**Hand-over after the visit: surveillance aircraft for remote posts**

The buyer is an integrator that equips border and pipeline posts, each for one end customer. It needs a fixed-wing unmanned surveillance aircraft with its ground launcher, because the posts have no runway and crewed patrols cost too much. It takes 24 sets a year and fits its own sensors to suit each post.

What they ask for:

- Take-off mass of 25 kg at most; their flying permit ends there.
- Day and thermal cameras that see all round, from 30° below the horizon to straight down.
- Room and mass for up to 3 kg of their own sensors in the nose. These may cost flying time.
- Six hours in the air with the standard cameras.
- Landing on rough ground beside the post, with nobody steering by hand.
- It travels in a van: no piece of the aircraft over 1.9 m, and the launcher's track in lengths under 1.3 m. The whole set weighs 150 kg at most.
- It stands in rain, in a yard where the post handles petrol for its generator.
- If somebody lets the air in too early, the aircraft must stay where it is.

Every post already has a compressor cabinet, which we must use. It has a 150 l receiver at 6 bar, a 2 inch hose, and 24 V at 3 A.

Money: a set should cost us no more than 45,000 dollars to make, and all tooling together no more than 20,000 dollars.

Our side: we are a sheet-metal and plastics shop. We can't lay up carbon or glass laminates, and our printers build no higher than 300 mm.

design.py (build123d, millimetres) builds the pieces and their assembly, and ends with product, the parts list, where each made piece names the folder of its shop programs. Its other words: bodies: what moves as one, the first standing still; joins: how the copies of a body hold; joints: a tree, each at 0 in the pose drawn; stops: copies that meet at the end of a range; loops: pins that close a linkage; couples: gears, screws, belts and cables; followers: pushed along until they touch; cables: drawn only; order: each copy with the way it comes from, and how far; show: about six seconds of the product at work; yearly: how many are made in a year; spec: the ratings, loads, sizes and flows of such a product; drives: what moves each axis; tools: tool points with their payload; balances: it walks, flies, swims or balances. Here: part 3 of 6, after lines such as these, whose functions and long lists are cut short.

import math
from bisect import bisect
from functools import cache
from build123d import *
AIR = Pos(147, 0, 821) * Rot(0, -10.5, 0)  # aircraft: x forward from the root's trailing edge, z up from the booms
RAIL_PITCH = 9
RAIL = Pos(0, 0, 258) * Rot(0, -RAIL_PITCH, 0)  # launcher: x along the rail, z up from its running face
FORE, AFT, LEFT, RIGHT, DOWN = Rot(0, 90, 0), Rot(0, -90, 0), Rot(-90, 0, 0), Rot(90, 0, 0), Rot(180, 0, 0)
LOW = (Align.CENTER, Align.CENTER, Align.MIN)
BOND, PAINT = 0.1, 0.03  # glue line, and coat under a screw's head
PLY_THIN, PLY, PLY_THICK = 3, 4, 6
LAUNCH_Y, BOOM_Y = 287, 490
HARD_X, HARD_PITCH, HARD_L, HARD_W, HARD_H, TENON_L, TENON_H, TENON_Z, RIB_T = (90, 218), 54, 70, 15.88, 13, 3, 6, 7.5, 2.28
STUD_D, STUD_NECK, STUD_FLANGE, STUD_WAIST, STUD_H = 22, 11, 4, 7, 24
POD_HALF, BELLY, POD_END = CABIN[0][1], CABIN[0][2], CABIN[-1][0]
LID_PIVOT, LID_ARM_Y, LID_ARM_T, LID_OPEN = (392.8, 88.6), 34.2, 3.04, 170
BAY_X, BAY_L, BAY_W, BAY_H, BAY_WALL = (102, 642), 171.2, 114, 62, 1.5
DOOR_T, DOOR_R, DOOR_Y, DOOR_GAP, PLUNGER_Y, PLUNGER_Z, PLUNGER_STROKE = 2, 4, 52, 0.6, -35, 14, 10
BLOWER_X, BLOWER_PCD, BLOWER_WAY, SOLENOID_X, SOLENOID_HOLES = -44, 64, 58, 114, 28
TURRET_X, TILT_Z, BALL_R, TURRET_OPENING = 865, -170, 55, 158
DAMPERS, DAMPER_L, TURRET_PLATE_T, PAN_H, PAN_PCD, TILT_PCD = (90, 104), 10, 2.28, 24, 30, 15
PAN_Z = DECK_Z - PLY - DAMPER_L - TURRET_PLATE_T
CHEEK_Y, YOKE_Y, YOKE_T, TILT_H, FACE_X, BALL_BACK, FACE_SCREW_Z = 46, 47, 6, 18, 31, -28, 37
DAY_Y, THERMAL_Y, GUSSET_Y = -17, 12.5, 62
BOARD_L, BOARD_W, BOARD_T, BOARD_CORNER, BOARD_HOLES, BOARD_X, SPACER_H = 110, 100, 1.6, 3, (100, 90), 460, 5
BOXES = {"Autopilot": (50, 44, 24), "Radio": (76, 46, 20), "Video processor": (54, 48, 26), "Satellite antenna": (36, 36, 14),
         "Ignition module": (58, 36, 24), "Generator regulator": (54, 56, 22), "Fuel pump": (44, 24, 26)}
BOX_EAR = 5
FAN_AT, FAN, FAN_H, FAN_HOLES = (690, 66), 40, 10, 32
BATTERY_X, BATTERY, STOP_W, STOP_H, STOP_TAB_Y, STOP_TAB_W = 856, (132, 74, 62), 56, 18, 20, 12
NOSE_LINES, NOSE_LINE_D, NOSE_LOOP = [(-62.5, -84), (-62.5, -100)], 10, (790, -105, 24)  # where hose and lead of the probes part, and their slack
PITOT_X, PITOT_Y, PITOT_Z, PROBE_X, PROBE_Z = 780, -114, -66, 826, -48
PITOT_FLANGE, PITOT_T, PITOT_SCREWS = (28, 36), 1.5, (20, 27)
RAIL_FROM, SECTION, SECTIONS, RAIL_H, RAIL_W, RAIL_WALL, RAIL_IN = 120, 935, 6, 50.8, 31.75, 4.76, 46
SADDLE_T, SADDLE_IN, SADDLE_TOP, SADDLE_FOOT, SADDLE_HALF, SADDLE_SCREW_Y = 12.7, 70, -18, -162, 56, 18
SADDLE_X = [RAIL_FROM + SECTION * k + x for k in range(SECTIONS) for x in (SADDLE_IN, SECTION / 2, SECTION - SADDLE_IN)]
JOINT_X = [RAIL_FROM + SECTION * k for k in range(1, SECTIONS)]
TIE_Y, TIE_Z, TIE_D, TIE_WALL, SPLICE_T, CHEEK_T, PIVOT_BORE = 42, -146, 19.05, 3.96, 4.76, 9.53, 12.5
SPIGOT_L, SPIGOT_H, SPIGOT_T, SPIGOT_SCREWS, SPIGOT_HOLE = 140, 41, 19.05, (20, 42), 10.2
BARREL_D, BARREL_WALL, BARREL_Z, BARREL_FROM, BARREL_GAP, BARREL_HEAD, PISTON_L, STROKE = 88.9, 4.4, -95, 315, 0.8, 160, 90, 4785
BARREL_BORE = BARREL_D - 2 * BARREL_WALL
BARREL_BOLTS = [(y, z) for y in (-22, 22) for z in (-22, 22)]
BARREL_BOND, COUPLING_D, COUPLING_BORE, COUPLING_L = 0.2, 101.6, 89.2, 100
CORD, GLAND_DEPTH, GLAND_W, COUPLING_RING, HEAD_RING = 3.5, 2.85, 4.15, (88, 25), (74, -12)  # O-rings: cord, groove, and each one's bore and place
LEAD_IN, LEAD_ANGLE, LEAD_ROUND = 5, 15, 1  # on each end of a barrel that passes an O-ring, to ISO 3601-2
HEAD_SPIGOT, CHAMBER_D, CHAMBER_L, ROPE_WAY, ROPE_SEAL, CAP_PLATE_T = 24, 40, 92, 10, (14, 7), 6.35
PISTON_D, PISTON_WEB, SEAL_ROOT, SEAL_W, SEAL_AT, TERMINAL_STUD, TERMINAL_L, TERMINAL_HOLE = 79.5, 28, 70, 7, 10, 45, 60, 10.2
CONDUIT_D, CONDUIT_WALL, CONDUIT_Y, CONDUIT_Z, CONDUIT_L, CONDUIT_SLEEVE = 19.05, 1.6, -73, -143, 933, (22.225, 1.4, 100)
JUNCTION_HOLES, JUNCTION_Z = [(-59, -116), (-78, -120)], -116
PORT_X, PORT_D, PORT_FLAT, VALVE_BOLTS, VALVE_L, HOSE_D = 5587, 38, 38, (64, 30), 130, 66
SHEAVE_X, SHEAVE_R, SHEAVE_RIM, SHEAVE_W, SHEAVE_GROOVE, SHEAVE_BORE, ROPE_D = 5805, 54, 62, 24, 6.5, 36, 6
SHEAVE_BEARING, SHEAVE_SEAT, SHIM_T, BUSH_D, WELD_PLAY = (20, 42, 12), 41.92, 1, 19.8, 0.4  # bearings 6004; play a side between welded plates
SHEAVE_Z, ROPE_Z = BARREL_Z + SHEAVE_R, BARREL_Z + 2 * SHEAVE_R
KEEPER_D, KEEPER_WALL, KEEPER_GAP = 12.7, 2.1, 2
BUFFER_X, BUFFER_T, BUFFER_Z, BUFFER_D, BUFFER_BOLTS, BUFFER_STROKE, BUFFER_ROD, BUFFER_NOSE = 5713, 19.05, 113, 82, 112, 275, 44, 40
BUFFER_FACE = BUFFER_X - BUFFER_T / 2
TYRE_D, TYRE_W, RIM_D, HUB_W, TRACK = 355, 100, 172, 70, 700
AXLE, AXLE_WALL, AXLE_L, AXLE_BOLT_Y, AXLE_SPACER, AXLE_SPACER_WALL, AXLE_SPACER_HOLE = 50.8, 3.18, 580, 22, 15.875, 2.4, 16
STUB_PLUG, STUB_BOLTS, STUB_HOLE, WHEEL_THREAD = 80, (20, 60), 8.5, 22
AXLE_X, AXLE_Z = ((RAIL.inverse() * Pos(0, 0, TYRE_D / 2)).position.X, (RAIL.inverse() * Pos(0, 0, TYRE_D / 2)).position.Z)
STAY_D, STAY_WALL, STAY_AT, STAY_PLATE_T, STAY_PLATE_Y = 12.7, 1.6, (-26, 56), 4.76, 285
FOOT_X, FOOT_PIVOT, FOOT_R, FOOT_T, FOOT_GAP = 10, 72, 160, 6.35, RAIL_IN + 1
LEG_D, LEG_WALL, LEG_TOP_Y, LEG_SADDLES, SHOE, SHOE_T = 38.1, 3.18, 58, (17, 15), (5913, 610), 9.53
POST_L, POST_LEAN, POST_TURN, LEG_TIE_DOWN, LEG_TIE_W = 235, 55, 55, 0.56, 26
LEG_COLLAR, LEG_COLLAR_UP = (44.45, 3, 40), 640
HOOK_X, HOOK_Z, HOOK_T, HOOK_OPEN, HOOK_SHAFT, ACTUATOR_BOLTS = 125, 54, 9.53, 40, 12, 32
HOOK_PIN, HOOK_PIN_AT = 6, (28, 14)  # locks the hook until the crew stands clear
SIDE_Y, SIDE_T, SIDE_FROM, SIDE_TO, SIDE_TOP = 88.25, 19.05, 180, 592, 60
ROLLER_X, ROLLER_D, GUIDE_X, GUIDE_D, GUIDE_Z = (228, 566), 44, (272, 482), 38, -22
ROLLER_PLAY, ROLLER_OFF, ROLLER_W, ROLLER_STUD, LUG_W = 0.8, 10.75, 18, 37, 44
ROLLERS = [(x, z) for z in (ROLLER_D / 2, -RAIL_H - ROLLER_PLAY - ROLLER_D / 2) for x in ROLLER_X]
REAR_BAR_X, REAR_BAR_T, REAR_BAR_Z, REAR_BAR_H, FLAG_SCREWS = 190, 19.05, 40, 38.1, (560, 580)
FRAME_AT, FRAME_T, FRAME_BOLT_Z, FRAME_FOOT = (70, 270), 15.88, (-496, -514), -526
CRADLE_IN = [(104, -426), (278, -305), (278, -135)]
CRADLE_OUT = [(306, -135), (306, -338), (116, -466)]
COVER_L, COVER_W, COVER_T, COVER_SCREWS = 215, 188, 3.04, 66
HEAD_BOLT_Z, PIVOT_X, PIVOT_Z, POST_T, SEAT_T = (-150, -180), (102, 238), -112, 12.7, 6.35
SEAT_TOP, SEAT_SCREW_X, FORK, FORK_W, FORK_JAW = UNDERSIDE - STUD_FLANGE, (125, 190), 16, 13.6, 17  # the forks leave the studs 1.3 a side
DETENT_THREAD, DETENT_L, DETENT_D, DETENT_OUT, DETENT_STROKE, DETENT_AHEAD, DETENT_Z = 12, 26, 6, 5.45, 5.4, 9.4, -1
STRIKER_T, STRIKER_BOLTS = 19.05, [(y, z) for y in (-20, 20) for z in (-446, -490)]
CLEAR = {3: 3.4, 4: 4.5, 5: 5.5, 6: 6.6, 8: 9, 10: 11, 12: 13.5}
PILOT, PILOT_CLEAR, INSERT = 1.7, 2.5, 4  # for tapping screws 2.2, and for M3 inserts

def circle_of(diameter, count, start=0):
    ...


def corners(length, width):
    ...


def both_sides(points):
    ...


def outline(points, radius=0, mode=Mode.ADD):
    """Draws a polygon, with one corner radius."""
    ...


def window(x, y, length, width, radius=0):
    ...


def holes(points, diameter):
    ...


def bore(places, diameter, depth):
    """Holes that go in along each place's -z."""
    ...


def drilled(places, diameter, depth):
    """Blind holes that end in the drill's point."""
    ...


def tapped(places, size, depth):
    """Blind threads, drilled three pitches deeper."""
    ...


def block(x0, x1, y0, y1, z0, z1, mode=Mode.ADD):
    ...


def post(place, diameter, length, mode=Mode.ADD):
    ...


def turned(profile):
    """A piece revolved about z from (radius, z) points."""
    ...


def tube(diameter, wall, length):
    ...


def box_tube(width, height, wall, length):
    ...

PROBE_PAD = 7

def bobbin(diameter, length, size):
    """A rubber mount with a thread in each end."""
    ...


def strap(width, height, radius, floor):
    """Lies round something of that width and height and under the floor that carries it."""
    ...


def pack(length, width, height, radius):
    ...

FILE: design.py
@cache
def make_safety_pin():
    with BuildPart() as part:
        post(Pos(0, 0, LID_ARM_Y - 5 - POD_HALF), 3, POD_HALF - LID_ARM_Y + 8)
        post(Pos(0, 0, 1), 8, 3)
        with Locations(Rot(0, 0, 22) * Pos(0, -48, 2.5)):  # streamer
            Box(20, 110, 1)
    return part.part


DOOR_HALF, DOOR_Z = BAY_L / 2 - DOOR_GAP, DOOR_R - 1.5
BLOWER_HOLES = [(BLOWER_X + x, y) for x, y in circle_of(BLOWER_PCD, 4, 45)]
SOLENOID_SCREWS = [(SOLENOID_X, PLUNGER_Y + s * SOLENOID_HOLES / 2) for s in (-1, 1)]
SHELF_H = 6


@cache
def make_airbag_bay():
    end = BAY_L / 2
    with BuildPart() as part:
        with BuildSketch():
            RectangleRounded(BAY_L + 2 * BAY_WALL, BAY_W + 2 * BAY_WALL, 2)
        extrude(amount=BAY_H)
        with BuildSketch():
            RectangleRounded(BAY_L + 14, BAY_W + 16, 4)
            for s in (-1, 1):  # room for the belly's nut blocks
                window(-end - 7, s * (BAY_W / 2 + BAY_WALL + 10), 22, 20)
        extrude(amount=BAY_WALL)
        block(-end - 7, end + 7, DOOR_Y - 5, DOOR_Y + 5, 0, 8)
        block(end, SOLENOID_X + 22, PLUNGER_Y - 20, PLUNGER_Y + 20, 0, SHELF_H)
        block(end, end + 5, PLUNGER_Y - 8, PLUNGER_Y + 8, 0, PLUNGER_Z + 8)
        Box(BAY_L, BAY_W, BAY_H - BAY_WALL, align=LOW, mode=Mode.SUBTRACT)
        block(-end, end - 14, -BAY_W / 2, 4 - BAY_W / 2, DOOR_T - 1.4, 3)  # the door shuts on this ledge
        bore([Pos(end + 7, DOOR_Y, DOOR_Z) * FORE], 3.1, BAY_L + 14)
        bore([Pos(end + 5, PLUNGER_Y, PLUNGER_Z) * FORE], 5.4, 5)
        bore([Pos(BLOWER_X, 0, BAY_H)], 50, BAY_WALL)
        bore([Pos(x, y, BAY_H) for x, y in BLOWER_HOLES], CLEAR[3], BAY_WALL)
        bore([Pos(x, y, SHELF_H) for x, y in SOLENOID_SCREWS], INSERT, SHELF_H)
    return part.part


@cache
def make_airbag_door():
    with BuildPart() as part:
        block(-DOOR_HALF, DOOR_HALF, -DOOR_Y - DOOR_R, DOOR_Y, -1.5, DOOR_T - 1.5)
        post(Pos(-DOOR_HALF, DOOR_Y, DOOR_Z) * FORE, 2 * DOOR_R, 2 * DOOR_HALF)
        for x in (-50, 0, 50):
            block(x - 1, x + 1, -46, DOOR_Y, 0, 4)
        with BuildSketch(Plane.YZ.offset(DOOR_HALF)):
            outline([(PLUNGER_Y - 9, 0), (PLUNGER_Y + 16, 0), (PLUNGER_Y + 6, PLUNGER_Z + 7), (PLUNGER_Y - 6, PLUNGER_Z + 7)])
            holes([(PLUNGER_Y, PLUNGER_Z)], 5.4)
        extrude(amount=-6)
        bore([Pos(s * DOOR_HALF, DOOR_Y, DOOR_Z) * way for s, way in ((1, FORE), (-1, AFT))], 3.3, 10)
    return part.part


@cache
def make_airbag():
    height = BAY_H - BAY_WALL - 8
    with BuildPart() as part:
        with Locations((-5, -2, 8)):
            add(pack(156, 100, height, 8))
        bore([Pos(x, y, BAY_H - BAY_WALL) for x, y in BLOWER_HOLES], 3, 8)
    return part.part


@cache
def make_blower():
    with BuildPart() as part:
        with BuildSketch():
            RectangleRounded(54, 54, 4.5)
            holes(circle_of(BLOWER_PCD, 4, 45), CLEAR[3])
        extrude(amount=3)
        Cylinder(27, 42, align=LOW)
        Cylinder(25, 42, align=LOW, mode=Mode.SUBTRACT)
        post(Pos(0, 0, 6), 28, 34)
        for x, y in ((51, 1.5), (1.5, 51)):
            block(-x / 2, x / 2, -y / 2, y / 2, 10, 26)
    return part.part


@cache
def make_solenoid():
    with BuildPart() as part:
        block(-21, 21, -10, 10, 0, 2 * (PLUNGER_Z - SHELF_H))
        block(-8, 8, -18, 18, 0, 2)
        bore([Pos(0, s * SOLENOID_HOLES / 2, 2) for s in (-1, 1)], 3.2, 2)
        bore([Pos(-21, 0, PLUNGER_Z - SHELF_H) * AFT], 5.1, 28 + PLUNGER_STROKE)
    return part.part


PLUNGER_L = SOLENOID_X + 7 - DOOR_HALF + 7.5


@cache
def make_plunger():
    return turned([(0, 0), (2.5, 0), (2.5, PLUNGER_L - 1), (1.5, PLUNGER_L), (0, PLUNGER_L)])


# ================================================================ camera turret
BALL = Pos(TURRET_X, 0, TILT_Z)
YOKE_TOP, YOKE_ROOF = PAN_Z - PAN_H - TILT_Z, 4
MOTOR_SEAT = YOKE_Y - TILT_H
DAY, THERMAL = (56, 36, 40), (36, 21, 21)
CAMERA_SCREWS = {DAY_Y: 26, THERMAL_Y: 14}
IDLER_SCREWS, FACE_T, YOKE_LEAD_Y, SPIGOT_BORE = 28, 5, YOKE_Y + YOKE_T + 3.5, 8


@cache
def make_damper():
    return bobbin(10, DAMPER_L, 3)


@cache
def make_turret_plate():
    with BuildPart() as part:
        with BuildSketch():
            RectangleRounded(DAMPERS[0] + 12, DAMPERS[1] + 12, 6)
            holes([(s * 64, 0) for s in (-1, 1)], 66)
            holes([(0, s * 66) for s in (-1, 1)], 62)
            holes(corners(*DAMPERS), CLEAR[3])
            holes(circle_of(PAN_PCD, 4, 45), CLEAR[3])
            Circle(7, mode=Mode.SUBTRACT)
        extrude(amount=TURRET_PLATE_T / 2, both=True)
    return part.part


def gimbal_stator(diameter, height, shaft, holes_at):
    """Stands on z = 0; its hollow shaft carries the rotor."""
    with BuildPart() as part:
        add(turned([(shaft / 2 - 1.5, 0), (diameter / 2, 0), (diameter / 2, 7), (shaft / 2, 7), (shaft / 2, height - 8), (shaft / 2 - 1.5, height - 8)]))
        bore([Pos(x, y) * DOWN for x, y in holes_at], 3, 6)
    return part.part


def gimbal_rotor(diameter, height, shaft, holes_at):
    with BuildPart() as part:
        add(turned([(shaft / 2 + 0.03, 7.1), (diameter / 2, 7.1), (diameter / 2, height), (shaft / 2 - 1.5, height), (shaft / 2 - 1.5, height - 7.9), (shaft / 2 + 0.03, height - 7.9)]))
        bore([Pos(x, y, height) for x, y in holes_at], 3, 6)
    return part.part


PAN_HOLES, TILT_HOLES = circle_of(PAN_PCD, 4, 45), circle_of(TILT_PCD, 2, 90)
SLIP_RING = (4, PAN_H - 8)


@cache
def make_pan_stator():
    with BuildPart() as part:
        add(gimbal_stator(50, PAN_H, 15, PAN_HOLES))
        post(Pos(0, 0, SLIP_RING[0]), 13, SLIP_RING[1] - SLIP_RING[0])
    return part.part


@cache
def make_pan_rotor():
    return gimbal_rotor(50, PAN_H, 15, PAN_HOLES)


@cache
def make_tilt_stator():
    return gimbal_stator(36, TILT_H, 9, TILT_HOLES)


@cache
def make_tilt_rotor():
    return gimbal_rotor(36, TILT_H, 9, TILT_HOLES)

@cache
def make_turret_yoke():
    with BuildPart() as part:
        with BuildSketch(Plane.XZ):
            Circle(21)
            outline(both_sides([(21, 0), (30, YOKE_TOP)]))
        extrude(amount=YOKE_Y + YOKE_T, both=True)
        post(Pos(0, 0, YOKE_TOP - 18), 2 * (BALL_R + 6), 18)
        Sphere(BALL_R + 1.5, mode=Mode.SUBTRACT)
        block(-70, 70, -YOKE_Y, YOKE_Y, -30, YOKE_TOP - 18, Mode.SUBTRACT)
        post(Pos(0, 0, YOKE_TOP - 18), 2 * YOKE_Y, 18 - YOKE_ROOF - 2.5, Mode.SUBTRACT)
        for s in (-1, 1):  # the cheeks' flats
            post(Pos(0, s * YOKE_Y, 0) * (LEFT if s > 0 else RIGHT), 42, YOKE_T)
            block(-21, 21, s * YOKE_Y, s * (YOKE_Y + YOKE_T), 0, 34)
        bore([Pos(0, 0, YOKE_TOP)], 12, 12)
        bore([Pos(x, y, YOKE_TOP) for x, y in PAN_HOLES], CLEAR[3], YOKE_ROOF)
        bore([Pos(x, y, YOKE_TOP - YOKE_ROOF) for x, y in PAN_HOLES], 7, 10)
        left, right = Pos(0, YOKE_Y + YOKE_T, 0) * LEFT, Pos(0, -YOKE_Y - YOKE_T, 0) * RIGHT
        bore([left * Pos(x, y) for x, y in TILT_HOLES], CLEAR[3], YOKE_T)
        bore([left], 6, YOKE_T)
        bore([right], 12.2, YOKE_T)
        bore([right * Pos(s * IDLER_SCREWS / 2, 0) for s in (-1, 1)], INSERT, YOKE_T)
        bore([Pos(0, s * YOKE_LEAD_Y, YOKE_TOP) for s in (-1, 1)], 5, 18)  # the leads pass under the pan rotor and down each cheek
        block(-2.5, 2.5, -YOKE_LEAD_Y, YOKE_LEAD_Y, YOKE_TOP - 3.5, YOKE_TOP, Mode.SUBTRACT)
    return part.part


TILT_SEAT, TILT_SEAT_DEPTH = 21.04, 5  # bearing 6801, bonded in


@cache
def make_turret_ball():
    with BuildPart() as part:
        Sphere(BALL_R, rotation=(90, 0, 90))
        Sphere(BALL_R - 2, rotation=(90, 0, 90), mode=Mode.SUBTRACT)
        block(BALL_BACK - 3, BALL_BACK, -36, 26, -22, 22)
        post(Pos(0, MOTOR_SEAT - 3, 0) * LEFT, 43, CHEEK_Y - MOTOR_SEAT + 3)
        for way in (LEFT, RIGHT):
            post(way * Pos(0, 0, CHEEK_Y - 2), 64, 2)
        post(RIGHT * Pos(0, 0, CHEEK_Y - 7), 28, 7)
        for s in (-1, 1):
            block(FACE_X - 9, FACE_X, -4, 4, s * (FACE_SCREW_Z - 4), s * 50)
        block(BALL_BACK - 3, BALL_BACK, -8, 8, -50, 50)
        Sphere(BALL_R, rotation=(90, 0, 90), mode=Mode.INTERSECT)
        block(-60, FACE_X, -CHEEK_Y, CHEEK_Y, -60, 60, Mode.INTERSECT)
        bore([LEFT * Pos(0, 0, CHEEK_Y)], 39, CHEEK_Y - MOTOR_SEAT)
        bore([Pos(0, MOTOR_SEAT, 0) * LEFT * Pos(x, y) for x, y in TILT_HOLES], CLEAR[3], 3)
        bore([RIGHT * Pos(0, 0, CHEEK_Y)], TILT_SEAT, TILT_SEAT_DEPTH)
        bore([RIGHT * Pos(0, 0, CHEEK_Y)], 19, 7)
        camera_screws = [Pos(BALL_BACK, y, s * pitch / 2) * FORE for y, pitch in CAMERA_SCREWS.items() for s in (-1, 1)]
        bore(camera_screws, CLEAR[3], 3)
        bore([at * Pos(0, 0, -3) for at in camera_screws], 6.4, 30)
        bore([Pos(FACE_X, 0, s * FACE_SCREW_Z) * FORE for s in (-1, 1)], PILOT, 9)
    return part.part


WINDOWS = {DAY_Y: 30, THERMAL_Y: 20}


@cache
def make_turret_face():
    with BuildPart() as part:
        Sphere(BALL_R, rotation=(90, 0, 90))
        block(FACE_X, FACE_X + FACE_T, -60, 60, -60, 60, Mode.INTERSECT)
        for y, diameter in WINDOWS.items():
            bore([Pos(FACE_X + FACE_T, y, 0) * FORE], diameter + 0.2, 2)
            bore([Pos(FACE_X + FACE_T, y, 0) * FORE], diameter - 4, FACE_T)
        for s in (-1, 1):
            bore([Pos(FACE_X + FACE_T, 0, s * FACE_SCREW_Z) * FORE], 2.5, FACE_T)
            bore([Pos(FACE_X + FACE_T, 0, s * FACE_SCREW_Z) * FORE], 5, FACE_T - 2)
    return part.part


@cache
def make_tilt_spigot():
    """The bearing floats on it; the tilt motor locates the ball."""
    with BuildPart() as part:
        add(turned([(SPIGOT_BORE / 2, -12), (5.5, -12), (5.99, -11.5), (5.99, 0), (18, 0), (18, 2.5), (SPIGOT_BORE / 2, 2.5)]))
        bore([Pos(s * IDLER_SCREWS / 2, 0, 2.5) for s in (-1, 1)], CLEAR[3], 2.5)
    return part.part


@cache
def make_grommet():
    return turned([(2.5, -12), (SPIGOT_BORE / 2 - 0.2, -12), (SPIGOT_BORE / 2 + 0.2, -10), (SPIGOT_BORE / 2 + 0.2, 2.5), (5.5, 2.5), (5.5, 4), (2.5, 4)])


def camera(size, pitch, lens):
    length, width, height = size
    with BuildPart() as part:
        block(0, length, -width / 2, width / 2, -height / 2, height / 2)
        post(Pos(length, 0, 0) * FORE, lens, FACE_X - BALL_BACK - length - 0.5)
        bore([Pos(0, 0, s * pitch / 2) * AFT for s in (-1, 1)], 3, 6)
    return part.part


@cache
def make_day_camera():
    return camera(DAY, CAMERA_SCREWS[DAY_Y], 28)


@cache
def make_thermal_camera():
    return camera(THERMAL, CAMERA_SCREWS[THERMAL_Y], 19)


@cache
def make_window(diameter):
    return turned([(0, 0), (diameter / 2, 0), (diameter / 2, 2), (0, 2)])


# ================================================================ avionics
@cache
def make_power_board():
    with BuildPart() as part:
        with BuildSketch():
            RectangleRounded(BOARD_L, BOARD_W, BOARD_CORNER)
            holes(corners(*BOARD_HOLES), 3.2)
        extrude(amount=BOARD_T)
    return part.part


@cache
def make_box(name):
    """A cased unit with two screw ears and a keyed socket on top."""
    length, width, height = BOXES[name]
    with BuildPart() as part:
        with BuildSketch():
            RectangleRounded(length, width, 3)
        extrude(amount=height - 3)
        with BuildSketch():
            SlotOverall(length + 4 * BOX_EAR, 10)
            holes([(s * (length / 2 + BOX_EAR), 0) for s in (-1, 1)], 3.2)
        extrude(amount=2)
        block(-11, 11, -5, 5, 0, height)
        block(-9.5, 9.5, -3.5, 3.5, height - 2, height, Mode.SUBTRACT)
    return part.part


@cache
def make_fan():
    with BuildPart() as part:
        with BuildSketch():
            RectangleRounded(FAN, FAN, 3)
            holes([(0, 0)], FAN - 2)
            holes(corners(FAN_HOLES, FAN_HOLES), CLEAR[3])
        extrude(amount=FAN_H)
        post(Pos(0, 0, 1), 20, FAN_H - 1)
        for x, y in ((FAN - 1, 2), (2, FAN - 1)):
            block(-x / 2, x / 2, -y / 2, y / 2, FAN_H - 2, FAN_H)
    return part.part


@cache
def make_battery():
    return pack(*BATTERY, 6)


@cache
def make_battery_strap():
    return strap(BATTERY[1], BATTERY[2], 6, PLY)


@cache
def make_switch():
    with BuildPart() as part:
        add(turned([(0, 0), (3, 0), (3, 8), (1.4, 8), (1.6, 17), (0.8, 18), (0, 18)]))
        block(-6.5, 6.5, -6, 6, -11, 0)
        block(-5, 5, -0.4, 0.4, -15, -11)
    return part.part


def stem(length):
    """The M6 shank of a fitting that goes through a skin."""
    post(DOWN, 6, length)


@cache
def make_rod_antenna():
    with BuildPart() as part:
        add(turned([(0, 0.1), (6.5, 0.1), (6.5, 8), (4.5, 10), (4.5, 60), (3, 62), (0, 62)]))
        post(Pos(0, 0, -10), 6, 11)
    return part.part


@cache
def make_airspeed_probe():
    out = -PITOT_Y - POD_HALF
    with BuildPart() as part:
        stem(PROBE_PAD + 9)
        with BuildSketch():
            RectangleRounded(*PITOT_FLANGE, 4)
            holes(corners(*PITOT_SCREWS), PILOT_CLEAR)
        extrude(amount=PITOT_T)
        with BuildSketch():
            SlotOverall(26, 12, rotation=90)
        extrude(amount=out + 4)
        post(Pos(-42, 0, out) * FORE, 7, 82)
    return part.part


@cache
def make_air_probe():
    with BuildPart() as part:
        add(turned([(0, 0), (6, 0), (6, 4), (3.5, 6), (3.5, 16), (6, 18), (6, 26), (4, 28), (0, 28)]))
        stem(PROBE_PAD + 9)
    return part.part


@cache
def make_bulkhead_fitting():
    """A probe's hose or lead parts here, once the nose has slid off on their slack."""
    r = NOSE_LINE_D / 2
    return turned([(1, -14), (2.5, -14), (2.5, -8), (r, -8), (r, 0), (r + 1.5, 0), (r + 1.5, 3), (r, 3), (r, 12), (1, 12)])


# ================================================================ launcher: rail
@cache
def make_rail_tube():
    with BuildPart() as part:
        add(box_tube(RAIL_W, RAIL_H, RAIL_WALL, SECTION))
        bore([Pos(RAIL_W / 2, 0, z) * FORE for d in SPIGOT_SCREWS for z in (d, SECTION - d)], SPIGOT_HOLE, RAIL_W)
    return part.part


@cache
def make_rail_spigot():
    end, half = SPIGOT_L / 2, SPIGOT_H / 2
    with BuildPart() as part:
        with BuildSketch():
            outline(both_sides([(end - 14, -half), (end, 3 - half), (end, half - 3), (end - 14, half)]), 2)
            holes([(s * d, 0) for d in SPIGOT_SCREWS for s in (-1, 1)], 10)
        extrude(amount=SPIGOT_T / 2, both=True)
    return part.part


TIES = [(s * TIE_Y, TIE_Z) for s in (1, -1)]
CONDUIT_EAR = CONDUIT_Y - 17


@cache
def make_saddle():
    """A section's saddles are welded on one mandrel, which is set from the rail tubes; its length of barrel is bonded in afterwards."""
    with BuildPart() as part:
        with BuildSketch():
            outline([(RAIL_IN, SADDLE_TOP), (RAIL_IN, -RAIL_H), (SADDLE_HALF, -RAIL_H), (SADDLE_HALF, SADDLE_FOOT), (CONDUIT_EAR, SADDLE_FOOT),
                     (CONDUIT_EAR, -108), (-SADDLE_HALF, -100), (-SADDLE_HALF, -RAIL_H), (-RAIL_IN, -RAIL_H), (-RAIL_IN, SADDLE_TOP)])
            holes([(0, BARREL_Z)], BARREL_D + 2 * BARREL_BOND)
            holes([(CONDUIT_Y, CONDUIT_Z)], CONDUIT_D + 1)
            holes(TIES, CLEAR[10])
            holes(JUNCTION_HOLES, CLEAR[6])
        extrude(amount=SADDLE_T / 2, both=True)
        tapped([Pos(s * SADDLE_SCREW_Y, SADDLE_TOP, 0) * LEFT for s in (-1, 1)], 6, 13)
        tapped([Pos(s * SADDLE_SCREW_Y, SADDLE_FOOT, 0) * RIGHT for s in (-1, 1)], 6, 13)
        bore([Pos(CONDUIT_EAR, CONDUIT_Z, 0) * AFT], 5, 10)
    return part.part


@cache
def make_splice_plate():
    with BuildPart() as part:
        with BuildSketch():
            RectangleRounded(2 * SADDLE_IN + 60, 2 * RAIL_IN - 16, 8)
            holes(corners(2 * SADDLE_IN, 2 * SADDLE_SCREW_Y), CLEAR[6])
            holes([(x, 0) for x in (-38, 0, 38)], 26)
        extrude(amount=SPLICE_T / 2, both=True)
    return part.part


@cache
def make_tie_spacer():
    return tube(TIE_D, TIE_WALL, 2 * SADDLE_IN - SADDLE_T)


@cache
def make_conduit():
    return tube(CONDUIT_D, CONDUIT_WALL, CONDUIT_L)


@cache
def make_conduit_sleeve():
    return tube(*CONDUIT_SLEEVE)


@cache
def make_conduit_bush():
    """Keeps the tube's edge off the cable"""
    r = CONDUIT_D / 2 - CONDUIT_WALL + 0.3
    return turned([(3, -8), (r - 0.6, -8), (r, -6), (r, 0), (CONDUIT_D / 2 + 1, 0), (CONDUIT_D / 2 + 1, 2), (3, 2)])


AXLE_PLATE_X = AXLE_X + AXLE / 2
FOOT_PIN = (RAIL.inverse() * Pos(FOOT_X, 0, FOOT_PIVOT)).position
TAIL_END = SADDLE_X[0] - SADDLE_T / 2
DECK_T, DECK_FROM, DECK_TO = 9.53, 50, 190


@cache
def make_rear_cheek():
    aft = AXLE_PLATE_X + CHEEK_T
    with BuildPart() as part:
        with BuildSketch():
            outline([(aft, AXLE_Z + 40), (DECK_FROM, -DECK_T), (TAIL_END - 2, -DECK_T), (TAIL_END - 2, -120), (FOOT_PIN.X + 40, FOOT_PIN.Z - 20),
                     (FOOT_PIN.X - 20, FOOT_PIN.Z - 20), (FOOT_PIN.X - 20, FOOT_PIN.Z + 22), (aft, AXLE_Z - 42)])
            holes([(FOOT_PIN.X, FOOT_PIN.Z)], BUSH_D + 0.7)
            holes([(105, -92)], 50)
        extrude(amount=CHEEK_T / 2, both=True)
    return part.part


@cache
def make_axle_plate():
    with BuildPart() as part:
        with BuildSketch():
            RectangleRounded(2 * RAIL_IN + 30, 76, 8)
            holes([(s * AXLE_BOLT_Y, 0) for s in (-1, 1)], CLEAR[10])
        extrude(amount=CHEEK_T / 2, both=True)
    return part.part


@cache
def make_axle():
    with BuildPart() as part:
        add(box_tube(AXLE, AXLE, AXLE_WALL, AXLE_L))
        bore([Pos(AXLE / 2, 0, AXLE_L / 2 + s * AXLE_BOLT_Y) * FORE for s in (-1, 1)], CLEAR[10], AXLE)
        bore([Pos(0, AXLE / 2, z) * LEFT for d in STUB_BOLTS for z in (d, AXLE_L - d)], STUB_HOLE, AXLE)
        bore([Pos(-AXLE / 2, 0, AXLE_L / 2 + s * AXLE_BOLT_Y) * AFT for s in (-1, 1)], AXLE_SPACER_HOLE, AXLE_WALL)
    return part.part


@cache
def make_stay_plate():
    half, (x, z) = AXLE / 2 + 9, STAY_AT
    with BuildPart() as part:
        with BuildSketch():
            outline([(-half, -half), (half, -half), (half, half), (x + 6, z + 14), (x - 14, z + 12)], 6)
            window(0, 0, AXLE + 0.3, AXLE + 0.3)
            holes([STAY_AT], STAY_D + 0.4)
        extrude(amount=STAY_PLATE_T / 2, both=True)
    return part.part


@cache
def make_axle_stay():
    return tube(STAY_D, STAY_WALL, AXLE_L)


@cache
def make_axle_spacer():
    """Passes the axle's rear wall, so that the bolt doesn't crush the tube."""
    return tube(AXLE_SPACER, AXLE_SPACER_WALL, AXLE - AXLE_WALL + 0.5)


COLLAR = (TRACK - AXLE_L - HUB_W) / 2 - 0.2
JOURNAL_END = COLLAR + HUB_W + 0.4


@cache
def make_stub_axle():
    r = AXLE / 2 - AXLE_WALL - 0.15
    with BuildPart() as part:
        add(turned([(0, -STUB_PLUG), (r - 1, -STUB_PLUG), (r, 1 - STUB_PLUG), (r, 0), (15, COLLAR - 8), (15, COLLAR), (9.975, COLLAR),
                    (9.975, JOURNAL_END - 1), (8.975, JOURNAL_END), (0, JOURNAL_END)]))
        bore([Pos(0, r, -d) * LEFT for d in STUB_BOLTS], STUB_HOLE, 2 * r)
        tapped([Pos(0, 0, JOURNAL_END)], 10, WHEEL_THREAD)
    return part.part


@cache
def make_tyre():
    r, half, bead = TYRE_D / 2, TYRE_W / 2, RIM_D / 2 - 6
    with BuildPart() as part:
        with BuildSketch(Plane.XZ):
            with BuildLine():
                wall = Spline((bead, -half + 16), (bead + 16, -half + 5), (r - 48, -half), (r - 12, -half + 12), (r, 0), tangents=((1, -1), (0, 1)))
                mirror(wall, Plane.XZ)
                Line((bead, -half + 16), (bead, half - 16))
            make_face()
            for z, foot in ((-25, r - 8), (-9, r - 4), (9, r - 4), (25, r - 8)):  # ribbed tread
                window(foot + 10, z, 20, 3.5)
        revolve(axis=Axis.Z)
    return part.part


@cache
def make_rim():
    r, bead, half = RIM_D / 2, RIM_D / 2 - 6, TYRE_W / 2
    side = [(10.02, HUB_W / 2), (24, HUB_W / 2), (27, 8), (52, 4), (60, 16), (bead - 8, 18), (bead - 5, half - 10), (r - 2, half - 3), (r, half - 6), (bead, half - 14)]
    return turned([*side, *((x, -z) for x, z in reversed(side))])


@cache
def make_axle_lever():
    with BuildPart() as part:
        Cylinder(13, 22, align=LOW)
        with BuildSketch(Plane.XY.offset(10)):
            outline([(0, -12), (140, -10), (140, 10), (0, 12)])
            with Locations((140, 0)):
                Circle(15)
        extrude(amount=12)
        bore([DOWN], 10, 18)
    return part.part


@cache
def make_foot_plate():
    with BuildPart() as part:
        with BuildSketch():
            outline(circle_of(2 * FOOT_R, 8, 22.5), 12)
            holes(circle_of(2 * FOOT_R - 70, 4, 45), 18)  # for ground pegs
        extrude(amount=FOOT_T / 2, both=True)
    return part.part


@cache
def make_foot_lug():
    with BuildPart() as part:
        with BuildSketch() as shape:
            outline(both_sides([(105, FOOT_T), (105, FOOT_T + 8), (22, FOOT_PIVOT + 24)]))
            fillet(shape.vertices().group_by(Axis.Y)[-1], 20)
            holes([(0, FOOT_PIVOT)], PIVOT_BORE)
        extrude(amount=CHEEK_T / 2, both=True)
    return part.part


@cache
def make_foot_gusset():
    root = FOOT_GAP + CHEEK_T
    with BuildPart() as part:
        with BuildSketch():
            outline([(root, FOOT_T), (FOOT_R - 30, FOOT_T), (FOOT_R - 30, FOOT_T + 6), (root, FOOT_PIVOT - 20)])
        extrude(amount=FOOT_T / 2, both=True)
    return part.part


def leg_ends(which, side):
    """The middle of a leg's cut on the pad and on the shoe."""
    top = RAIL * Pos(SADDLE_X[LEG_SADDLES[which]], side * LEG_TOP_Y, SADDLE_FOOT - SHOE_T)
    return top.position, Vector(SHOE[0] + (30, -60)[which], side * SHOE[1], SHOE_T)


def leg_place(which, side):
    top, foot = leg_ends(which, side)
    return Plane(foot, x_dir=Vector(0, 0, 1).cross(top - foot), z_dir=top - foot).location


def leg_cuts(which, side):
    """The planes of the shoe and the pad, in the leg's axes."""
    top, foot = leg_ends(which, side)
    return [Plane(leg_place(which, side).inverse() * at) for at in (Pos(foot), Pos(top) * Rot(0, -RAIL_PITCH, 0))]


@cache
def make_leg(which, side):
    shoe, pad = leg_cuts(which, side)
    with BuildPart() as part:
        with Locations((0, 0, -60)):
            add(tube(LEG_D, LEG_WALL, pad.origin.Z + 120))
        split(bisect_by=shoe, keep=Keep.TOP)
        split(bisect_by=pad, keep=Keep.BOTTOM)
    return part.part


@cache
def make_leg_collar():
    return tube(*LEG_COLLAR)


LEG_TOP, LEG_FOOT = leg_ends(0, 1)
LEG_TIE_END = LEG_TOP + (LEG_FOOT - LEG_TOP) * LEG_TIE_DOWN
LEG_TIE_AT = Plane((LEG_TIE_END.X, 0, LEG_TIE_END.Z), x_dir=(0, 1, 0), z_dir=Vector(0, 1, 0).cross(LEG_TOP - LEG_FOOT)).location * Pos(0, 0, LEG_D / 2)


@cache
def make_leg_tie():
    """Keeps the legs from spreading."""
    with BuildPart() as part:
        with BuildSketch():
            SlotOverall(2 * round(LEG_TIE_END.Y) + 60, LEG_TIE_W)
        extrude(amount=SHOE_T)
    return part.part


@cache
def make_leg_pad():
    with BuildPart() as part:
        with BuildSketch():
            RectangleRounded(84, 2 * LEG_TOP_Y + 70, 10)
            holes([(0, s * SADDLE_SCREW_Y) for s in (-1, 1)], CLEAR[6])
        extrude(amount=SHOE_T / 2, both=True)
    return part.part


@cache
def make_shoe():
    with BuildPart() as part:
        with BuildSketch():
            with Locations((20, 40)):
                RectangleRounded(260, 190, 20)
            holes([(-78, 104), (120, -24)], 18)
        extrude(amount=SHOE_T / 2, both=True)
    return part.part


POST_AT = Pos(SHOE[0] + 75, SHOE[1] + 70, SHOE_T) * Rot(0, 0, -POST_TURN) * Rot(-POST_LEAN, 0, 0) * Rot(0, 0, 90)
POST_CUT = Plane(POST_AT.inverse() * Pos(POST_AT.position))


@cache
def make_wheel_post():
    with BuildPart() as part:
        with Locations((0, 0, -60)):
            add(box_tube(AXLE, AXLE, AXLE_WALL, POST_L + 60))
        split(bisect_by=POST_CUT, keep=Keep.TOP)
        bore([Pos(0, AXLE / 2, POST_L - d) * LEFT for d in STUB_BOLTS], STUB_HOLE, AXLE)
    return part.part


KEEPERS = [(SHEAVE_X + x, SHEAVE_Z + z) for x, z in circle_of(2 * (SHEAVE_RIM + KEEPER_GAP) + KEEPER_D, 4, -90)[:3]]


@cache
def make_front_cheek():
    aft, fore, foot = BUFFER_X + BUFFER_T / 2, KEEPERS[1][0] + 16, KEEPERS[0][1] - 16
    with BuildPart() as part:
        with BuildSketch() as shape:
            outline([(aft, foot), (fore, foot), (fore, 50), (aft + 30, BUFFER_Z - 23), (aft, BUFFER_Z - 23)])
            fillet(shape.vertices().group_by(Axis.X)[-1], 50)
            holes([(SHEAVE_X, SHEAVE_Z)], PIVOT_BORE)
            holes(KEEPERS, CLEAR[8])
            holes([(SHEAVE_X - 44, 40)], 34)
        extrude(amount=CHEEK_T / 2, both=True)
    return part.part


@cache
def make_buffer_plate():
    """Takes 20 kN from the buffer; its jaws are welded round the rail tubes."""
    out = RAIL_IN + RAIL_W
    with BuildPart() as part:
        with BuildSketch():
            outline(both_sides([(RAIL_IN, BARREL_Z - 44), (RAIL_IN, BARREL_Z), (out, -RAIL_H - 20), (out, BUFFER_Z + 20), (28, BUFFER_Z + 56)]), 4)
            for s in (-1, 1):
                window(s * (RAIL_IN + RAIL_W), -RAIL_H / 2, 2 * RAIL_W, RAIL_H + 0.6)
            holes([(0, BUFFER_Z)], BUFFER_D + 0.6)
            holes([(s * BUFFER_BOLTS / 2, BUFFER_Z) for s in (-1, 1)], 10)
            holes([(0, ROPE_Z)], 20)
            holes([(0, BARREL_Z)], ROPE_WAY + 1)
            holes([(y, BARREL_Z + z) for y, z in BARREL_BOLTS], CLEAR[8])
        extrude(amount=BUFFER_T / 2, both=True)
    return part.part


SHEAVE_HUB = RAIL_IN - CHEEK_T - WELD_PLAY
SHEAVE_SHOULDER = SHEAVE_HUB - SHIM_T - SHEAVE_BEARING[2]


@cache
def make_sheave():
    half, end, middle = SHEAVE_W / 2, SHEAVE_HUB - 1.5, SHEAVE_R + (SHEAVE_GROOVE - ROPE_D) / 2
    side = [(SHEAVE_BORE / 2, SHEAVE_SHOULDER), (SHEAVE_SEAT / 2, SHEAVE_SHOULDER), (SHEAVE_SEAT / 2, end), (29, end), (29, half), (SHEAVE_RIM, half)]
    with BuildPart() as part:
        with BuildSketch(Plane.XZ):
            outline([*side, *((r, -z) for r, z in reversed(side))])
            with Locations((middle + 10, 0)):
                SlotCenterToCenter(20, SHEAVE_GROOVE, mode=Mode.SUBTRACT)
        revolve(axis=Axis.Z)
    return part.part


@cache
def make_rope_keeper():
    """Stands closer to the sheave's rim than the rope is thick."""
    return tube(KEEPER_D, KEEPER_WALL, 2 * SHEAVE_HUB)


@cache
def make_sheave_axle():
    """The bolt clamps the inner rings against its shoulders."""
    r, end = SHEAVE_BEARING[0] / 2 - 0.01, SHEAVE_HUB - 0.2
    side = [(PIVOT_BORE / 2, end), (r - 0.3, end), (r, end - 0.3), (r, SHEAVE_SHOULDER), (r + 2.5, SHEAVE_SHOULDER)]
    return turned([*side, *((r, -z) for r, z in reversed(side))])


@cache
def make_pivot_bush():
    """Clamped between the foot's lugs; the rear cheeks swivel on it."""
    r, end = BUSH_D / 2, FOOT_GAP - WELD_PLAY
    return turned([(PIVOT_BORE / 2, -end), (r - 0.5, -end), (r, 0.5 - end), (r, end - 0.5), (r - 0.5, end), (PIVOT_BORE / 2, end)])


HEAD_FROM = BUFFER_FACE - BARREL_HEAD
BARREL_ENDS = [BARREL_FROM - BARREL_GAP / 2, *JOINT_X, HEAD_FROM]
PORT = Pos(0, -PORT_FLAT, PORT_X - HEAD_FROM) * RIGHT  # on the cylinder's head, z out of it
PORT_FLAT_L, VALVE_HOLES = VALVE_BOLTS[0] + 17, [Pos(y, x) for x, y in corners(*VALVE_BOLTS)]


@cache
def make_barrel(section):
    """A rail section's length of the cylinder: drawn tube, its ends deburred for the piston's seal.
    A lead-in takes it into the ring of the coupling behind it, and one in the last bore over the head's ring."""
    r, inner, length = BARREL_D / 2, BARREL_BORE / 2, BARREL_ENDS[section + 1] - BARREL_ENDS[section] - BARREL_GAP
    drop = LEAD_IN * math.tan(math.radians(LEAD_ANGLE))
    aft = [(r - drop, 0), (r, LEAD_IN)] if section > 0 else []
    fore = [(inner + drop, length), (inner, length - LEAD_IN)] if section == SECTIONS - 1 else []
    with BuildPart() as part:
        with BuildSketch(Plane.XZ) as wall:
            outline([(inner, 0), *(aft or [(r, 0)]), (r, length), *(fore or [(inner, length)])])
            if aft:
                fillet([wall.vertices().sort_by_distance(corner)[0] for corner in aft + fore], LEAD_ROUND)
        revolve(axis=Axis.Z)
    return part.part


@cache
def make_barrel_coupling():
    """Bonded on one length of barrel; the next slides into its O-ring."""
    r, end, root, (aft, fore) = COUPLING_BORE / 2, COUPLING_L / 2, BARREL_D / 2 + GLAND_DEPTH, (COUPLING_RING[1] + s * GLAND_W / 2 for s in (-1, 1))
    return turned([(r, -end), (COUPLING_D / 2, -end), (COUPLING_D / 2, end), (r + 1.5, end), (r, end - 4), (r, fore), (root, fore), (root, aft), (r, aft)])


@cache
def make_cylinder_head():
    """Bolted to the buffer plate, with the air port and the rope's seal."""
    r, plug, root, (aft, fore) = BARREL_D / 2, BARREL_BORE / 2 - 0.15, BARREL_BORE / 2 - GLAND_DEPTH, (HEAD_RING[1] + s * GLAND_W / 2 for s in (-1, 1))
    with BuildPart() as part:
        add(turned([(0, -HEAD_SPIGOT), (plug - 1, -HEAD_SPIGOT), (plug, 2 - HEAD_SPIGOT), (plug, aft), (root, aft), (root, fore), (plug, fore), (plug, 0), (r, 0),
                    (r, BARREL_HEAD - 1), (r - 1, BARREL_HEAD), (0, BARREL_HEAD)]))
        bore([Pos(0, 0, -HEAD_SPIGOT) * DOWN], CHAMBER_D, CHAMBER_L)
        bore([Pos(0, 0, BARREL_HEAD)], ROPE_WAY, BARREL_HEAD)
        bore([Pos(0, 0, BARREL_HEAD)], *ROPE_SEAL)
        with Locations(PORT):
            Box(BARREL_D, PORT_FLAT_L, 10, align=LOW, mode=Mode.SUBTRACT)
        bore([PORT], PORT_D, PORT_FLAT)
        tapped([PORT * at for at in VALVE_HOLES], 6, 12)
        tapped([Pos(x, y, BARREL_HEAD) for x, y in BARREL_BOLTS], 8, 19)
    return part.part


@cache
def make_cylinder_cap():
    """The far end breathes through it."""
    with BuildPart() as part:
        with BuildSketch():
            Circle(BARREL_BORE / 2 - 1.5 * BOND)
            holes([(0, 0), *circle_of(49, 6)], 18)
        extrude(amount=CAP_PLATE_T)
    return part.part


@cache
def make_piston():
    r, root, aft = PISTON_D / 2, SEAL_ROOT / 2, -SEAL_AT - SEAL_W
    with BuildPart() as part:
        add(turned([(0, -PISTON_L), (r - 2, -PISTON_L), (r, 6 - PISTON_L), (r, aft), (root, aft), (root, -SEAL_AT), (r, -SEAL_AT), (r, -3), (r - 1, 0), (0, 0)]))
        bore([Pos(0, 0, -PISTON_L) * DOWN], CHAMBER_D, PISTON_L - PISTON_WEB)
        bore([Pos()], TERMINAL_HOLE, PISTON_WEB)
    return part.part


@cache
def make_piston_seal():
    """Its lip trails over the barrel's joints at launch."""
    root, r, heel, lip = SEAL_ROOT / 2, BARREL_BORE / 2, 0.5 - SEAL_AT - SEAL_W, -0.5 - SEAL_AT
    return turned([(root, heel), (r - 0.4, heel), (r + 0.4, lip), (r - 1.4, lip), (root + 2.4, heel + 3), (root + 1.4, lip), (root, lip)])


@cache
def make_rope_seal():
    """Drawn at its free size: its lips face the air, and press on the rope's coat and on the recess."""
    rope, wall, lip = ROPE_D / 2, ROPE_SEAL[0] / 2, 1 - ROPE_SEAL[1]
    return turned([(rope + 0.2, 0), (wall - 0.2, 0), (wall + 0.4, lip), (wall - 1, lip), ((rope + wall) / 2, lip + 3), (rope + 1, lip), (rope - 0.4, lip)])


@cache
def make_rope_terminal():
    with BuildPart() as part:
        add(turned([(0, -TERMINAL_STUD), (4.4, -TERMINAL_STUD), (5, 0.6 - TERMINAL_STUD), (5, 0), (6.3, 0), (6.3, TERMINAL_L - 4), (4.5, TERMINAL_L), (0, TERMINAL_L)]))
        with BuildSketch():
            RegularPolygon(7, 6, major_radius=False)
        extrude(amount=8)
    return part.part


@cache
def make_launch_valve():
    """Its flange, with an O-ring, is screwed to the cylinder's port; the hose couples to its foot."""
    with BuildPart() as part:
        with BuildSketch():
            RectangleRounded(VALVE_BOLTS[1] + 20, VALVE_BOLTS[0] + 16, 5)
        extrude(amount=10)
        Cylinder(25, VALVE_L, align=LOW)
        post(Pos(0, 0, VALVE_L - 45), HOSE_D + 4, 45)
        block(-62, 0, -18, 18, 34, 74)  # pilot valve and coil
        bore([Pos(0, 0, VALVE_L)], PORT_D, VALVE_L)
        bore([at * Pos(0, 0, 10) for at in VALVE_HOLES], CLEAR[6], 10)
    return part.part


@cache
def make_junction_box():
    with BuildPart() as part:
        with BuildSketch(Plane.YZ):
            outline([(y, JUNCTION_Z + z) for y, z in ((-50, 15), (-50, -15), (-116, -15), (-116, 15))], 6)
        extrude(amount=-84)
        post(Pos(-26, -116, JUNCTION_Z) * RIGHT, 26, 26)
        bore([Pos(0, y, z) * FORE for y, z in JUNCTION_HOLES], 6, 14)
    return part.part


# ================================================================ launcher: hold-back
HOOK_CHEEK_Y = HOOK_T / 2 + 0.5 + CHEEK_T / 2
ACTUATOR_HOLES = [(HOOK_X + x, HOOK_Z + z) for x, z in corners(ACTUATOR_BOLTS, ACTUATOR_BOLTS)[1:3]]
HOOK_FLAT, ACTUATOR_L = 4, 46


@cache
def make_hook_deck():
    with BuildPart() as part:
        with BuildSketch():
            with Locations(((DECK_FROM + DECK_TO) / 2, 0)):
                RectangleRounded(DECK_TO - DECK_FROM, 2 * RAIL_IN - 8, 5)
        extrude(amount=DECK_T / 2, both=True)
    return part.part


@cache
def make_hook_cheek():
    with BuildPart() as part:
        with BuildSketch() as shape:
            stop = REAR_BAR_X - REAR_BAR_T / 2
            outline([(DECK_FROM + 10, 0), (stop, 0), (stop, HOOK_Z + 30), (HOOK_X - 30, HOOK_Z + 30)])
            fillet(shape.vertices().group_by(Axis.Y)[-1], 12)
            holes([(HOOK_X, HOOK_Z)], HOOK_SHAFT + 0.5)
            holes(ACTUATOR_HOLES, 5)
            holes([(HOOK_X + HOOK_PIN_AT[0], HOOK_Z + HOOK_PIN_AT[1])], HOOK_PIN + 0.5)
        extrude(amount=CHEEK_T / 2, both=True)
    return part.part


@cache
def make_hook():
    """Holds the carriage against the engine, and against the cylinder if that is fired by mistake; only its end switch lets the valve open."""
    jaw, top = REAR_BAR_X + REAR_BAR_T / 2 - HOOK_X + 0.3, REAR_BAR_Z + REAR_BAR_H / 2 - HOOK_Z + 0.5
    with BuildPart() as part:
        with BuildSketch():
            outline([(-4, -10), (jaw - 30, top), (jaw, top), (jaw, top - 10), (jaw + 8, top - 10), (jaw + 20, top + 22), (jaw - 40, top + 25), (-3, 11)])
            Circle(12)
            with BuildSketch(mode=Mode.PRIVATE) as seat:
                Circle(HOOK_SHAFT / 2 + 0.1)
                window(0, HOOK_FLAT + 0.1 + 5, 20, 10)
            add(seat.sketch, mode=Mode.SUBTRACT)
            holes([HOOK_PIN_AT], HOOK_PIN + 0.5)
        extrude(amount=HOOK_T / 2, both=True)
    return part.part


@cache
def make_hook_pin():
    r, reach = HOOK_PIN / 2, 2 * HOOK_CHEEK_Y + CHEEK_T + 7
    return turned([(0, -reach), (r - 0.6, -reach), (r, 1 - reach), (r, 0), (6, 0), (6, 3), (4, 6), (4, 16), (8, 20), (8, 24), (0, 24)])


@cache
def make_hook_actuator():
    with BuildPart() as part:
        with BuildSketch():
            RectangleRounded(44, 44, 6)
        extrude(amount=ACTUATOR_L)
        bore([DOWN], HOOK_SHAFT + 0.06, 30)
        bore([Pos(x - HOOK_X, z - HOOK_Z, 0) * DOWN for x, z in ACTUATOR_HOLES], CLEAR[5], ACTUATOR_L)
    return part.part


@cache
def make_hook_shaft():
    reach = 2 * HOOK_CHEEK_Y + CHEEK_T
    with BuildPart() as part:
        post(Pos(0, 0, -reach), HOOK_SHAFT, reach + 29.9)
        block(-10, 10, HOOK_FLAT, 10, -reach, -CHEEK_T, Mode.SUBTRACT)
    return part.part


# ================================================================ launcher: carriage and cradle
ON_RAIL = RAIL.inverse() * AIR
FRAME_BOLTS = [(ON_RAIL * Pos(x, 0, z)).position for x in FRAME_AT for z in FRAME_BOLT_Z]
SIDE_FOOT = -RAIL_H
REAR_BAR_BOLTS = [(REAR_BAR_X, REAR_BAR_Z + s * 10) for s in (-1, 1)]
GUIDE_PIN_L, GUIDE_SEAT = 50, 7.98


@cache
def make_carriage_side():
    with BuildPart() as part:
        with BuildSketch():
            outline([(SIDE_FROM, SIDE_FOOT), (SIDE_TO, SIDE_FOOT), (SIDE_TO, SIDE_TOP - 4), (SIDE_FROM, SIDE_TOP)], 5)
            with Locations(*((x, z + 10) for x, z in ROLLERS[2:])):
                SlotOverall(LUG_W + 20, LUG_W, rotation=90)
            holes([(272, 29)], 36)
            window(424, 30, 130, 34, 16)
            for x in GUIDE_X:
                window(x, GUIDE_Z, GUIDE_D + 12, 27, 5)
            holes([(p.X, p.Z) for p in FRAME_BOLTS], CLEAR[8])
            holes(REAR_BAR_BOLTS, CLEAR[6])
            holes(ROLLERS, 12)
            holes([(x, GUIDE_Z) for x in FLAG_SCREWS], 5)
        extrude(amount=SIDE_T / 2, both=True)
        drilled([Pos(x, SIDE_FOOT, 0) * RIGHT for x in GUIDE_X], GUIDE_SEAT, GUIDE_PIN_L + 3)
    return part.part


@cache
def make_track_roller():
    r, far = ROLLER_D / 2 - 0.02, ROLLER_OFF + ROLLER_W
    return turned([(10, ROLLER_OFF), (r - 0.6, ROLLER_OFF), (r, ROLLER_OFF + 0.6), (r, far - 0.6), (r - 0.6, far), (10, far)])


@cache
def make_roller_stud():
    """Its shank fits a reamed bore, and the nut draws its shoulder to the carriage's side."""
    far, plain = ROLLER_OFF + ROLLER_W, SIDE_T - 3
    with BuildPart() as part:
        add(turned([(0, -ROLLER_STUD), (5.4, -ROLLER_STUD), (6, 0.6 - ROLLER_STUD), (6, -plain), (5.98, -plain), (5.98, 0), (12, 0), (12, ROLLER_OFF), (10, ROLLER_OFF), (10, far), (0, far)]))
        with BuildSketch(Plane.XY.offset(far)):
            RegularPolygon(3, 6, major_radius=False)
        extrude(amount=-6, mode=Mode.SUBTRACT)
    return part.part


@cache
def make_guide_roller():
    r = GUIDE_D / 2
    return turned([(4.02, -13.3), (9, -13.3), (9, -12), (r - 1.5, -12), (r, -10.5), (r, 10.5), (r - 1.5, 12), (9, 12), (9, 13.3), (4.02, 13.3)])


@cache
def make_rear_bar():
    with BuildPart() as part:
        with BuildSketch():
            Rectangle(2 * SIDE_Y, REAR_BAR_H)
        extrude(amount=REAR_BAR_T / 2, both=True)
        tapped([Pos(s * SIDE_Y, z - REAR_BAR_Z, 0) * way for _, z in REAR_BAR_BOLTS for s, way in ((1, FORE), (-1, AFT))], 6, 14)
    return part.part

@cache
def make_carriage_flag():
    aft = FLAG_SCREWS[0] - 12
    with BuildPart() as part:
        with BuildSketch():
            outline([(aft, GUIDE_Z - 14), (SIDE_TO + 10, GUIDE_Z - 14), (SIDE_TO + 85, GUIDE_Z + 2), (SIDE_TO + 85, GUIDE_Z + 14), (aft, GUIDE_Z + 12)], 3)
            holes([(x, GUIDE_Z) for x in FLAG_SCREWS], CLEAR[5])
        extrude(amount=COVER_T / 2, both=True)
    return part.part


def edge_place(a, b):
    """The middle of a cradle frame's edge, with y along it and z out of the metal."""
    along = Vector(b[0] - a[0], b[1] - a[1]).normalized()
    return Plane(((a[0] + b[0]) / 2, (a[1] + b[1]) / 2, 0), x_dir=(0, 0, 1), z_dir=(-along.Y, along.X, 0)).location


COVER_EDGES = [edge_place(*two) for two in (CRADLE_IN[:2], CRADLE_OUT[:2], CRADLE_OUT[1:])]
COVER_SEATS = [seat for at in COVER_EDGES for seat in (at, Rot(0, 180, 0) * at)]
HEAD_BOLT_Y = (CRADLE_IN[2][0] + CRADLE_OUT[0][0]) / 2
ROPE_EYE = (ON_RAIL.inverse() * Pos(550, 0, ROPE_Z)).position.Z


@cache
def make_cradle_frame():
    with BuildPart() as part:
        with BuildSketch():
            outline(both_sides([*CRADLE_IN, *CRADLE_OUT, (SIDE_Y, CRADLE_OUT[2][1]), (SIDE_Y, FRAME_FOOT)]))
            holes(STRIKER_BOLTS, CLEAR[8])
            holes([(0, ROPE_EYE)], 28)
            holes([(s * HEAD_BOLT_Y, z) for s in (-1, 1) for z in HEAD_BOLT_Z], CLEAR[6])
            holes([(s * (207 + 7 * k), -371 - 11 * k) for s in (-1, 1) for k in (-1, 0, 1)], CLEAR[5])
        extrude(amount=FRAME_T / 2, both=True)
        tapped([seat * Pos(0, k * COVER_SCREWS, 0) for seat in COVER_SEATS for k in (-1, 0, 1)], 5, 9)
        tapped([Pos(s * SIDE_Y, z, 0) * way for z in FRAME_BOLT_Z for s, way in ((1, FORE), (-1, AFT))], 8, 19)
    return part.part


COVER_HOLES_AT = [(s * (FRAME_AT[1] - FRAME_AT[0]) / 2, k * COVER_SCREWS) for s in (-1, 1) for k in (-1, 0, 1)]
COVER_POCKET = (130, 150, 8, 1)


@cache
def make_cradle_panel():
    with BuildPart() as part:
        with BuildSketch():
            RectangleRounded(COVER_L, COVER_W, 5)
            holes(COVER_HOLES_AT, CLEAR[5])
        extrude(amount=COVER_T)
        with BuildSketch(Plane.XY.offset(COVER_T)):
            RectangleRounded(*COVER_POCKET[:3])
        extrude(amount=-COVER_POCKET[3], mode=Mode.SUBTRACT)
    return part.part


BETWEEN = (FRAME_AT[0] + FRAME_T / 2, FRAME_AT[1] - FRAME_T / 2)


@cache
def make_arm_head():
    aft, fore = BETWEEN
    ear = lambda x: [(x + 19, PIVOT_Z - 22), (x + 15, PIVOT_Z + 16), (x - 15, PIVOT_Z + 16), (x - 19, PIVOT_Z - 22)]
    with BuildPart() as part:
        with BuildSketch() as shape:
            outline([(aft, HEAD_BOLT_Z[1] - 12), (fore, HEAD_BOLT_Z[1] - 12), (fore, PIVOT_Z - 22), *ear(PIVOT_X[1]), *ear(PIVOT_X[0]), (aft, PIVOT_Z - 22)])
            fillet(shape.vertices().group_by(Axis.Y)[-1], 12)
            holes([(x, PIVOT_Z) for x in PIVOT_X], CLEAR[10])
        extrude(amount=POST_T / 2, both=True)
        tapped([Pos(x, z, 0) * way for z in HEAD_BOLT_Z for x, way in ((fore, FORE), (aft, AFT))], 6, 13)
    return part.part


DETENT_X = HARD_X[1] + DETENT_AHEAD


@cache
def make_cradle_post():
    """Fixed: the aircraft leaves forward, and the propeller passes between the posts."""
    top, (aft, fore) = SEAT_TOP - SEAT_T, PIVOT_X
    with BuildPart() as part:
        with BuildSketch():
            outline([(aft - 18, PIVOT_Z - 16), (aft + 18, PIVOT_Z - 16), (aft + 18, PIVOT_Z + 50), (fore - 40, PIVOT_Z + 50), (fore - 18, PIVOT_Z - 16), (fore + 16, PIVOT_Z - 16),
                     (fore + 16, PIVOT_Z + 20), (DETENT_X + 14, top), (aft - 18, top)], 5)
            window(158, -30, 96, 30, 12)
            holes([(x, PIVOT_Z) for x in PIVOT_X], 10)
            holes([(DETENT_X, DETENT_Z)], DETENT_THREAD)
        extrude(amount=POST_T / 2, both=True)
        tapped([Pos(x, top, 0) * LEFT for x in SEAT_SCREW_X], 6, 12)
    return part.part


STUDS = [(HARD_X[0], HARD_PITCH / 2), (HARD_X[1], -HARD_PITCH / 2)]  # staggered, so that the rear one passes the front fork


@cache
def make_wing_seat():
    (rear, out), (front, inner), half = *STUDS, FORK_W / 2
    with BuildPart() as part:
        with BuildSketch():
            outline([(rear - 22, -20), (rear - 22, out + FORK_JAW), (rear + FORK, out + FORK_JAW), (rear + FORK, 12), (front - 16, 12), (front + FORK, inner + FORK_JAW + 6),
                     (front + FORK, inner - FORK_JAW), (front - 24, inner - FORK_JAW), (front - 60, -20)], 3)
            for x, y in STUDS:
                window(x - STUD_NECK / 2 - BOND + FORK, y, 2 * FORK, FORK_W, 5)
                outline([(x + 8, y - half), (x + FORK + 2, y - half - 4), (x + FORK + 2, y + half + 4), (x + 8, y + half)], mode=Mode.SUBTRACT)
            holes([(x, SEAT_OFF) for x in SEAT_SCREW_X], CLEAR[6])
        extrude(amount=SEAT_T / 2, both=True)
    return part.part


@cache
def make_detent():
    with BuildPart() as part:
        add(turned([(0, 0), (DETENT_THREAD / 2 - 0.6, 0), (DETENT_THREAD / 2, 0.6), (DETENT_THREAD / 2, DETENT_L), (0, DETENT_L)]))
        bore([DOWN], DETENT_D + 0.06, DETENT_L - 8)
        with BuildSketch(Plane.XY.offset(DETENT_L)):
            RegularPolygon(3, 6, major_radius=False)
        extrude(amount=-5, mode=Mode.SUBTRACT)
    return part.part


@cache
def make_detent_pin():
    middle = DETENT_D / 2 - DETENT_OUT
    with BuildPart() as part:
        post(Pos(0, 0, middle), DETENT_D, DETENT_L - 8 - DETENT_STROKE - middle)
        with Locations((0, 0, middle)):
            Sphere(DETENT_D / 2)
    return part.part


SEAT_OFF = HEAD_BOLT_Y - POST_T - LAUNCH_Y
STRIKER_X = FRAME_AT[1] + FRAME_T / 2
STRIKER_PAD = (ON_RAIL.inverse() * Pos(550, 0, BUFFER_Z)).position.Z


@cache
def make_striker():
    """Takes the rope at its foot and meets the buffer with its head."""
    with BuildPart() as part:
        with BuildSketch():
            outline(both_sides([(13, ROPE_EYE - 15), (32, ROPE_EYE + 18), (32, STRIKER_PAD + 32)]), 6)
            holes(STRIKER_BOLTS, 8)
            holes([(0, ROPE_EYE)], CLEAR[10])
        extrude(amount=STRIKER_T / 2, both=True)
    return part.part


BUFFER_REACH = BUFFER_FACE - STROKE - (ON_RAIL * Pos(STRIKER_X + STRIKER_T, 0, STRIKER_PAD - 24)).position.X


@cache
def make_buffer():
    r = BUFFER_D / 2
    with BuildPart() as part:
        add(turned([(0, -BUFFER_NOSE), (r, -BUFFER_NOSE), (r, 440), (r - 12, 452), (0, 452)]))
        with BuildSketch():
            SlotOverall(BUFFER_BOLTS + 26, 60)
            holes([(s * BUFFER_BOLTS / 2, 0) for s in (-1, 1)], CLEAR[10])
        extrude(amount=-12)
        bore([Pos(0, 0, -BUFFER_NOSE) * DOWN], BUFFER_ROD + 0.06, BUFFER_NOSE + 61 + BUFFER_STROKE)
    return part.part


@cache
def make_buffer_rod():
    return turned([(0, -BUFFER_NOSE - BUFFER_STROKE), (BUFFER_ROD / 2, -BUFFER_NOSE - BUFFER_STROKE), (BUFFER_ROD / 2, 60), (0, 60)])


@cache
def make_buffer_cap():
    head, back = -BUFFER_REACH, -BUFFER_NOSE - BUFFER_STROKE
    return turned([(0, head), (24, head), (38, head + 16), (38, back - 6), (30, back), (0, back)])
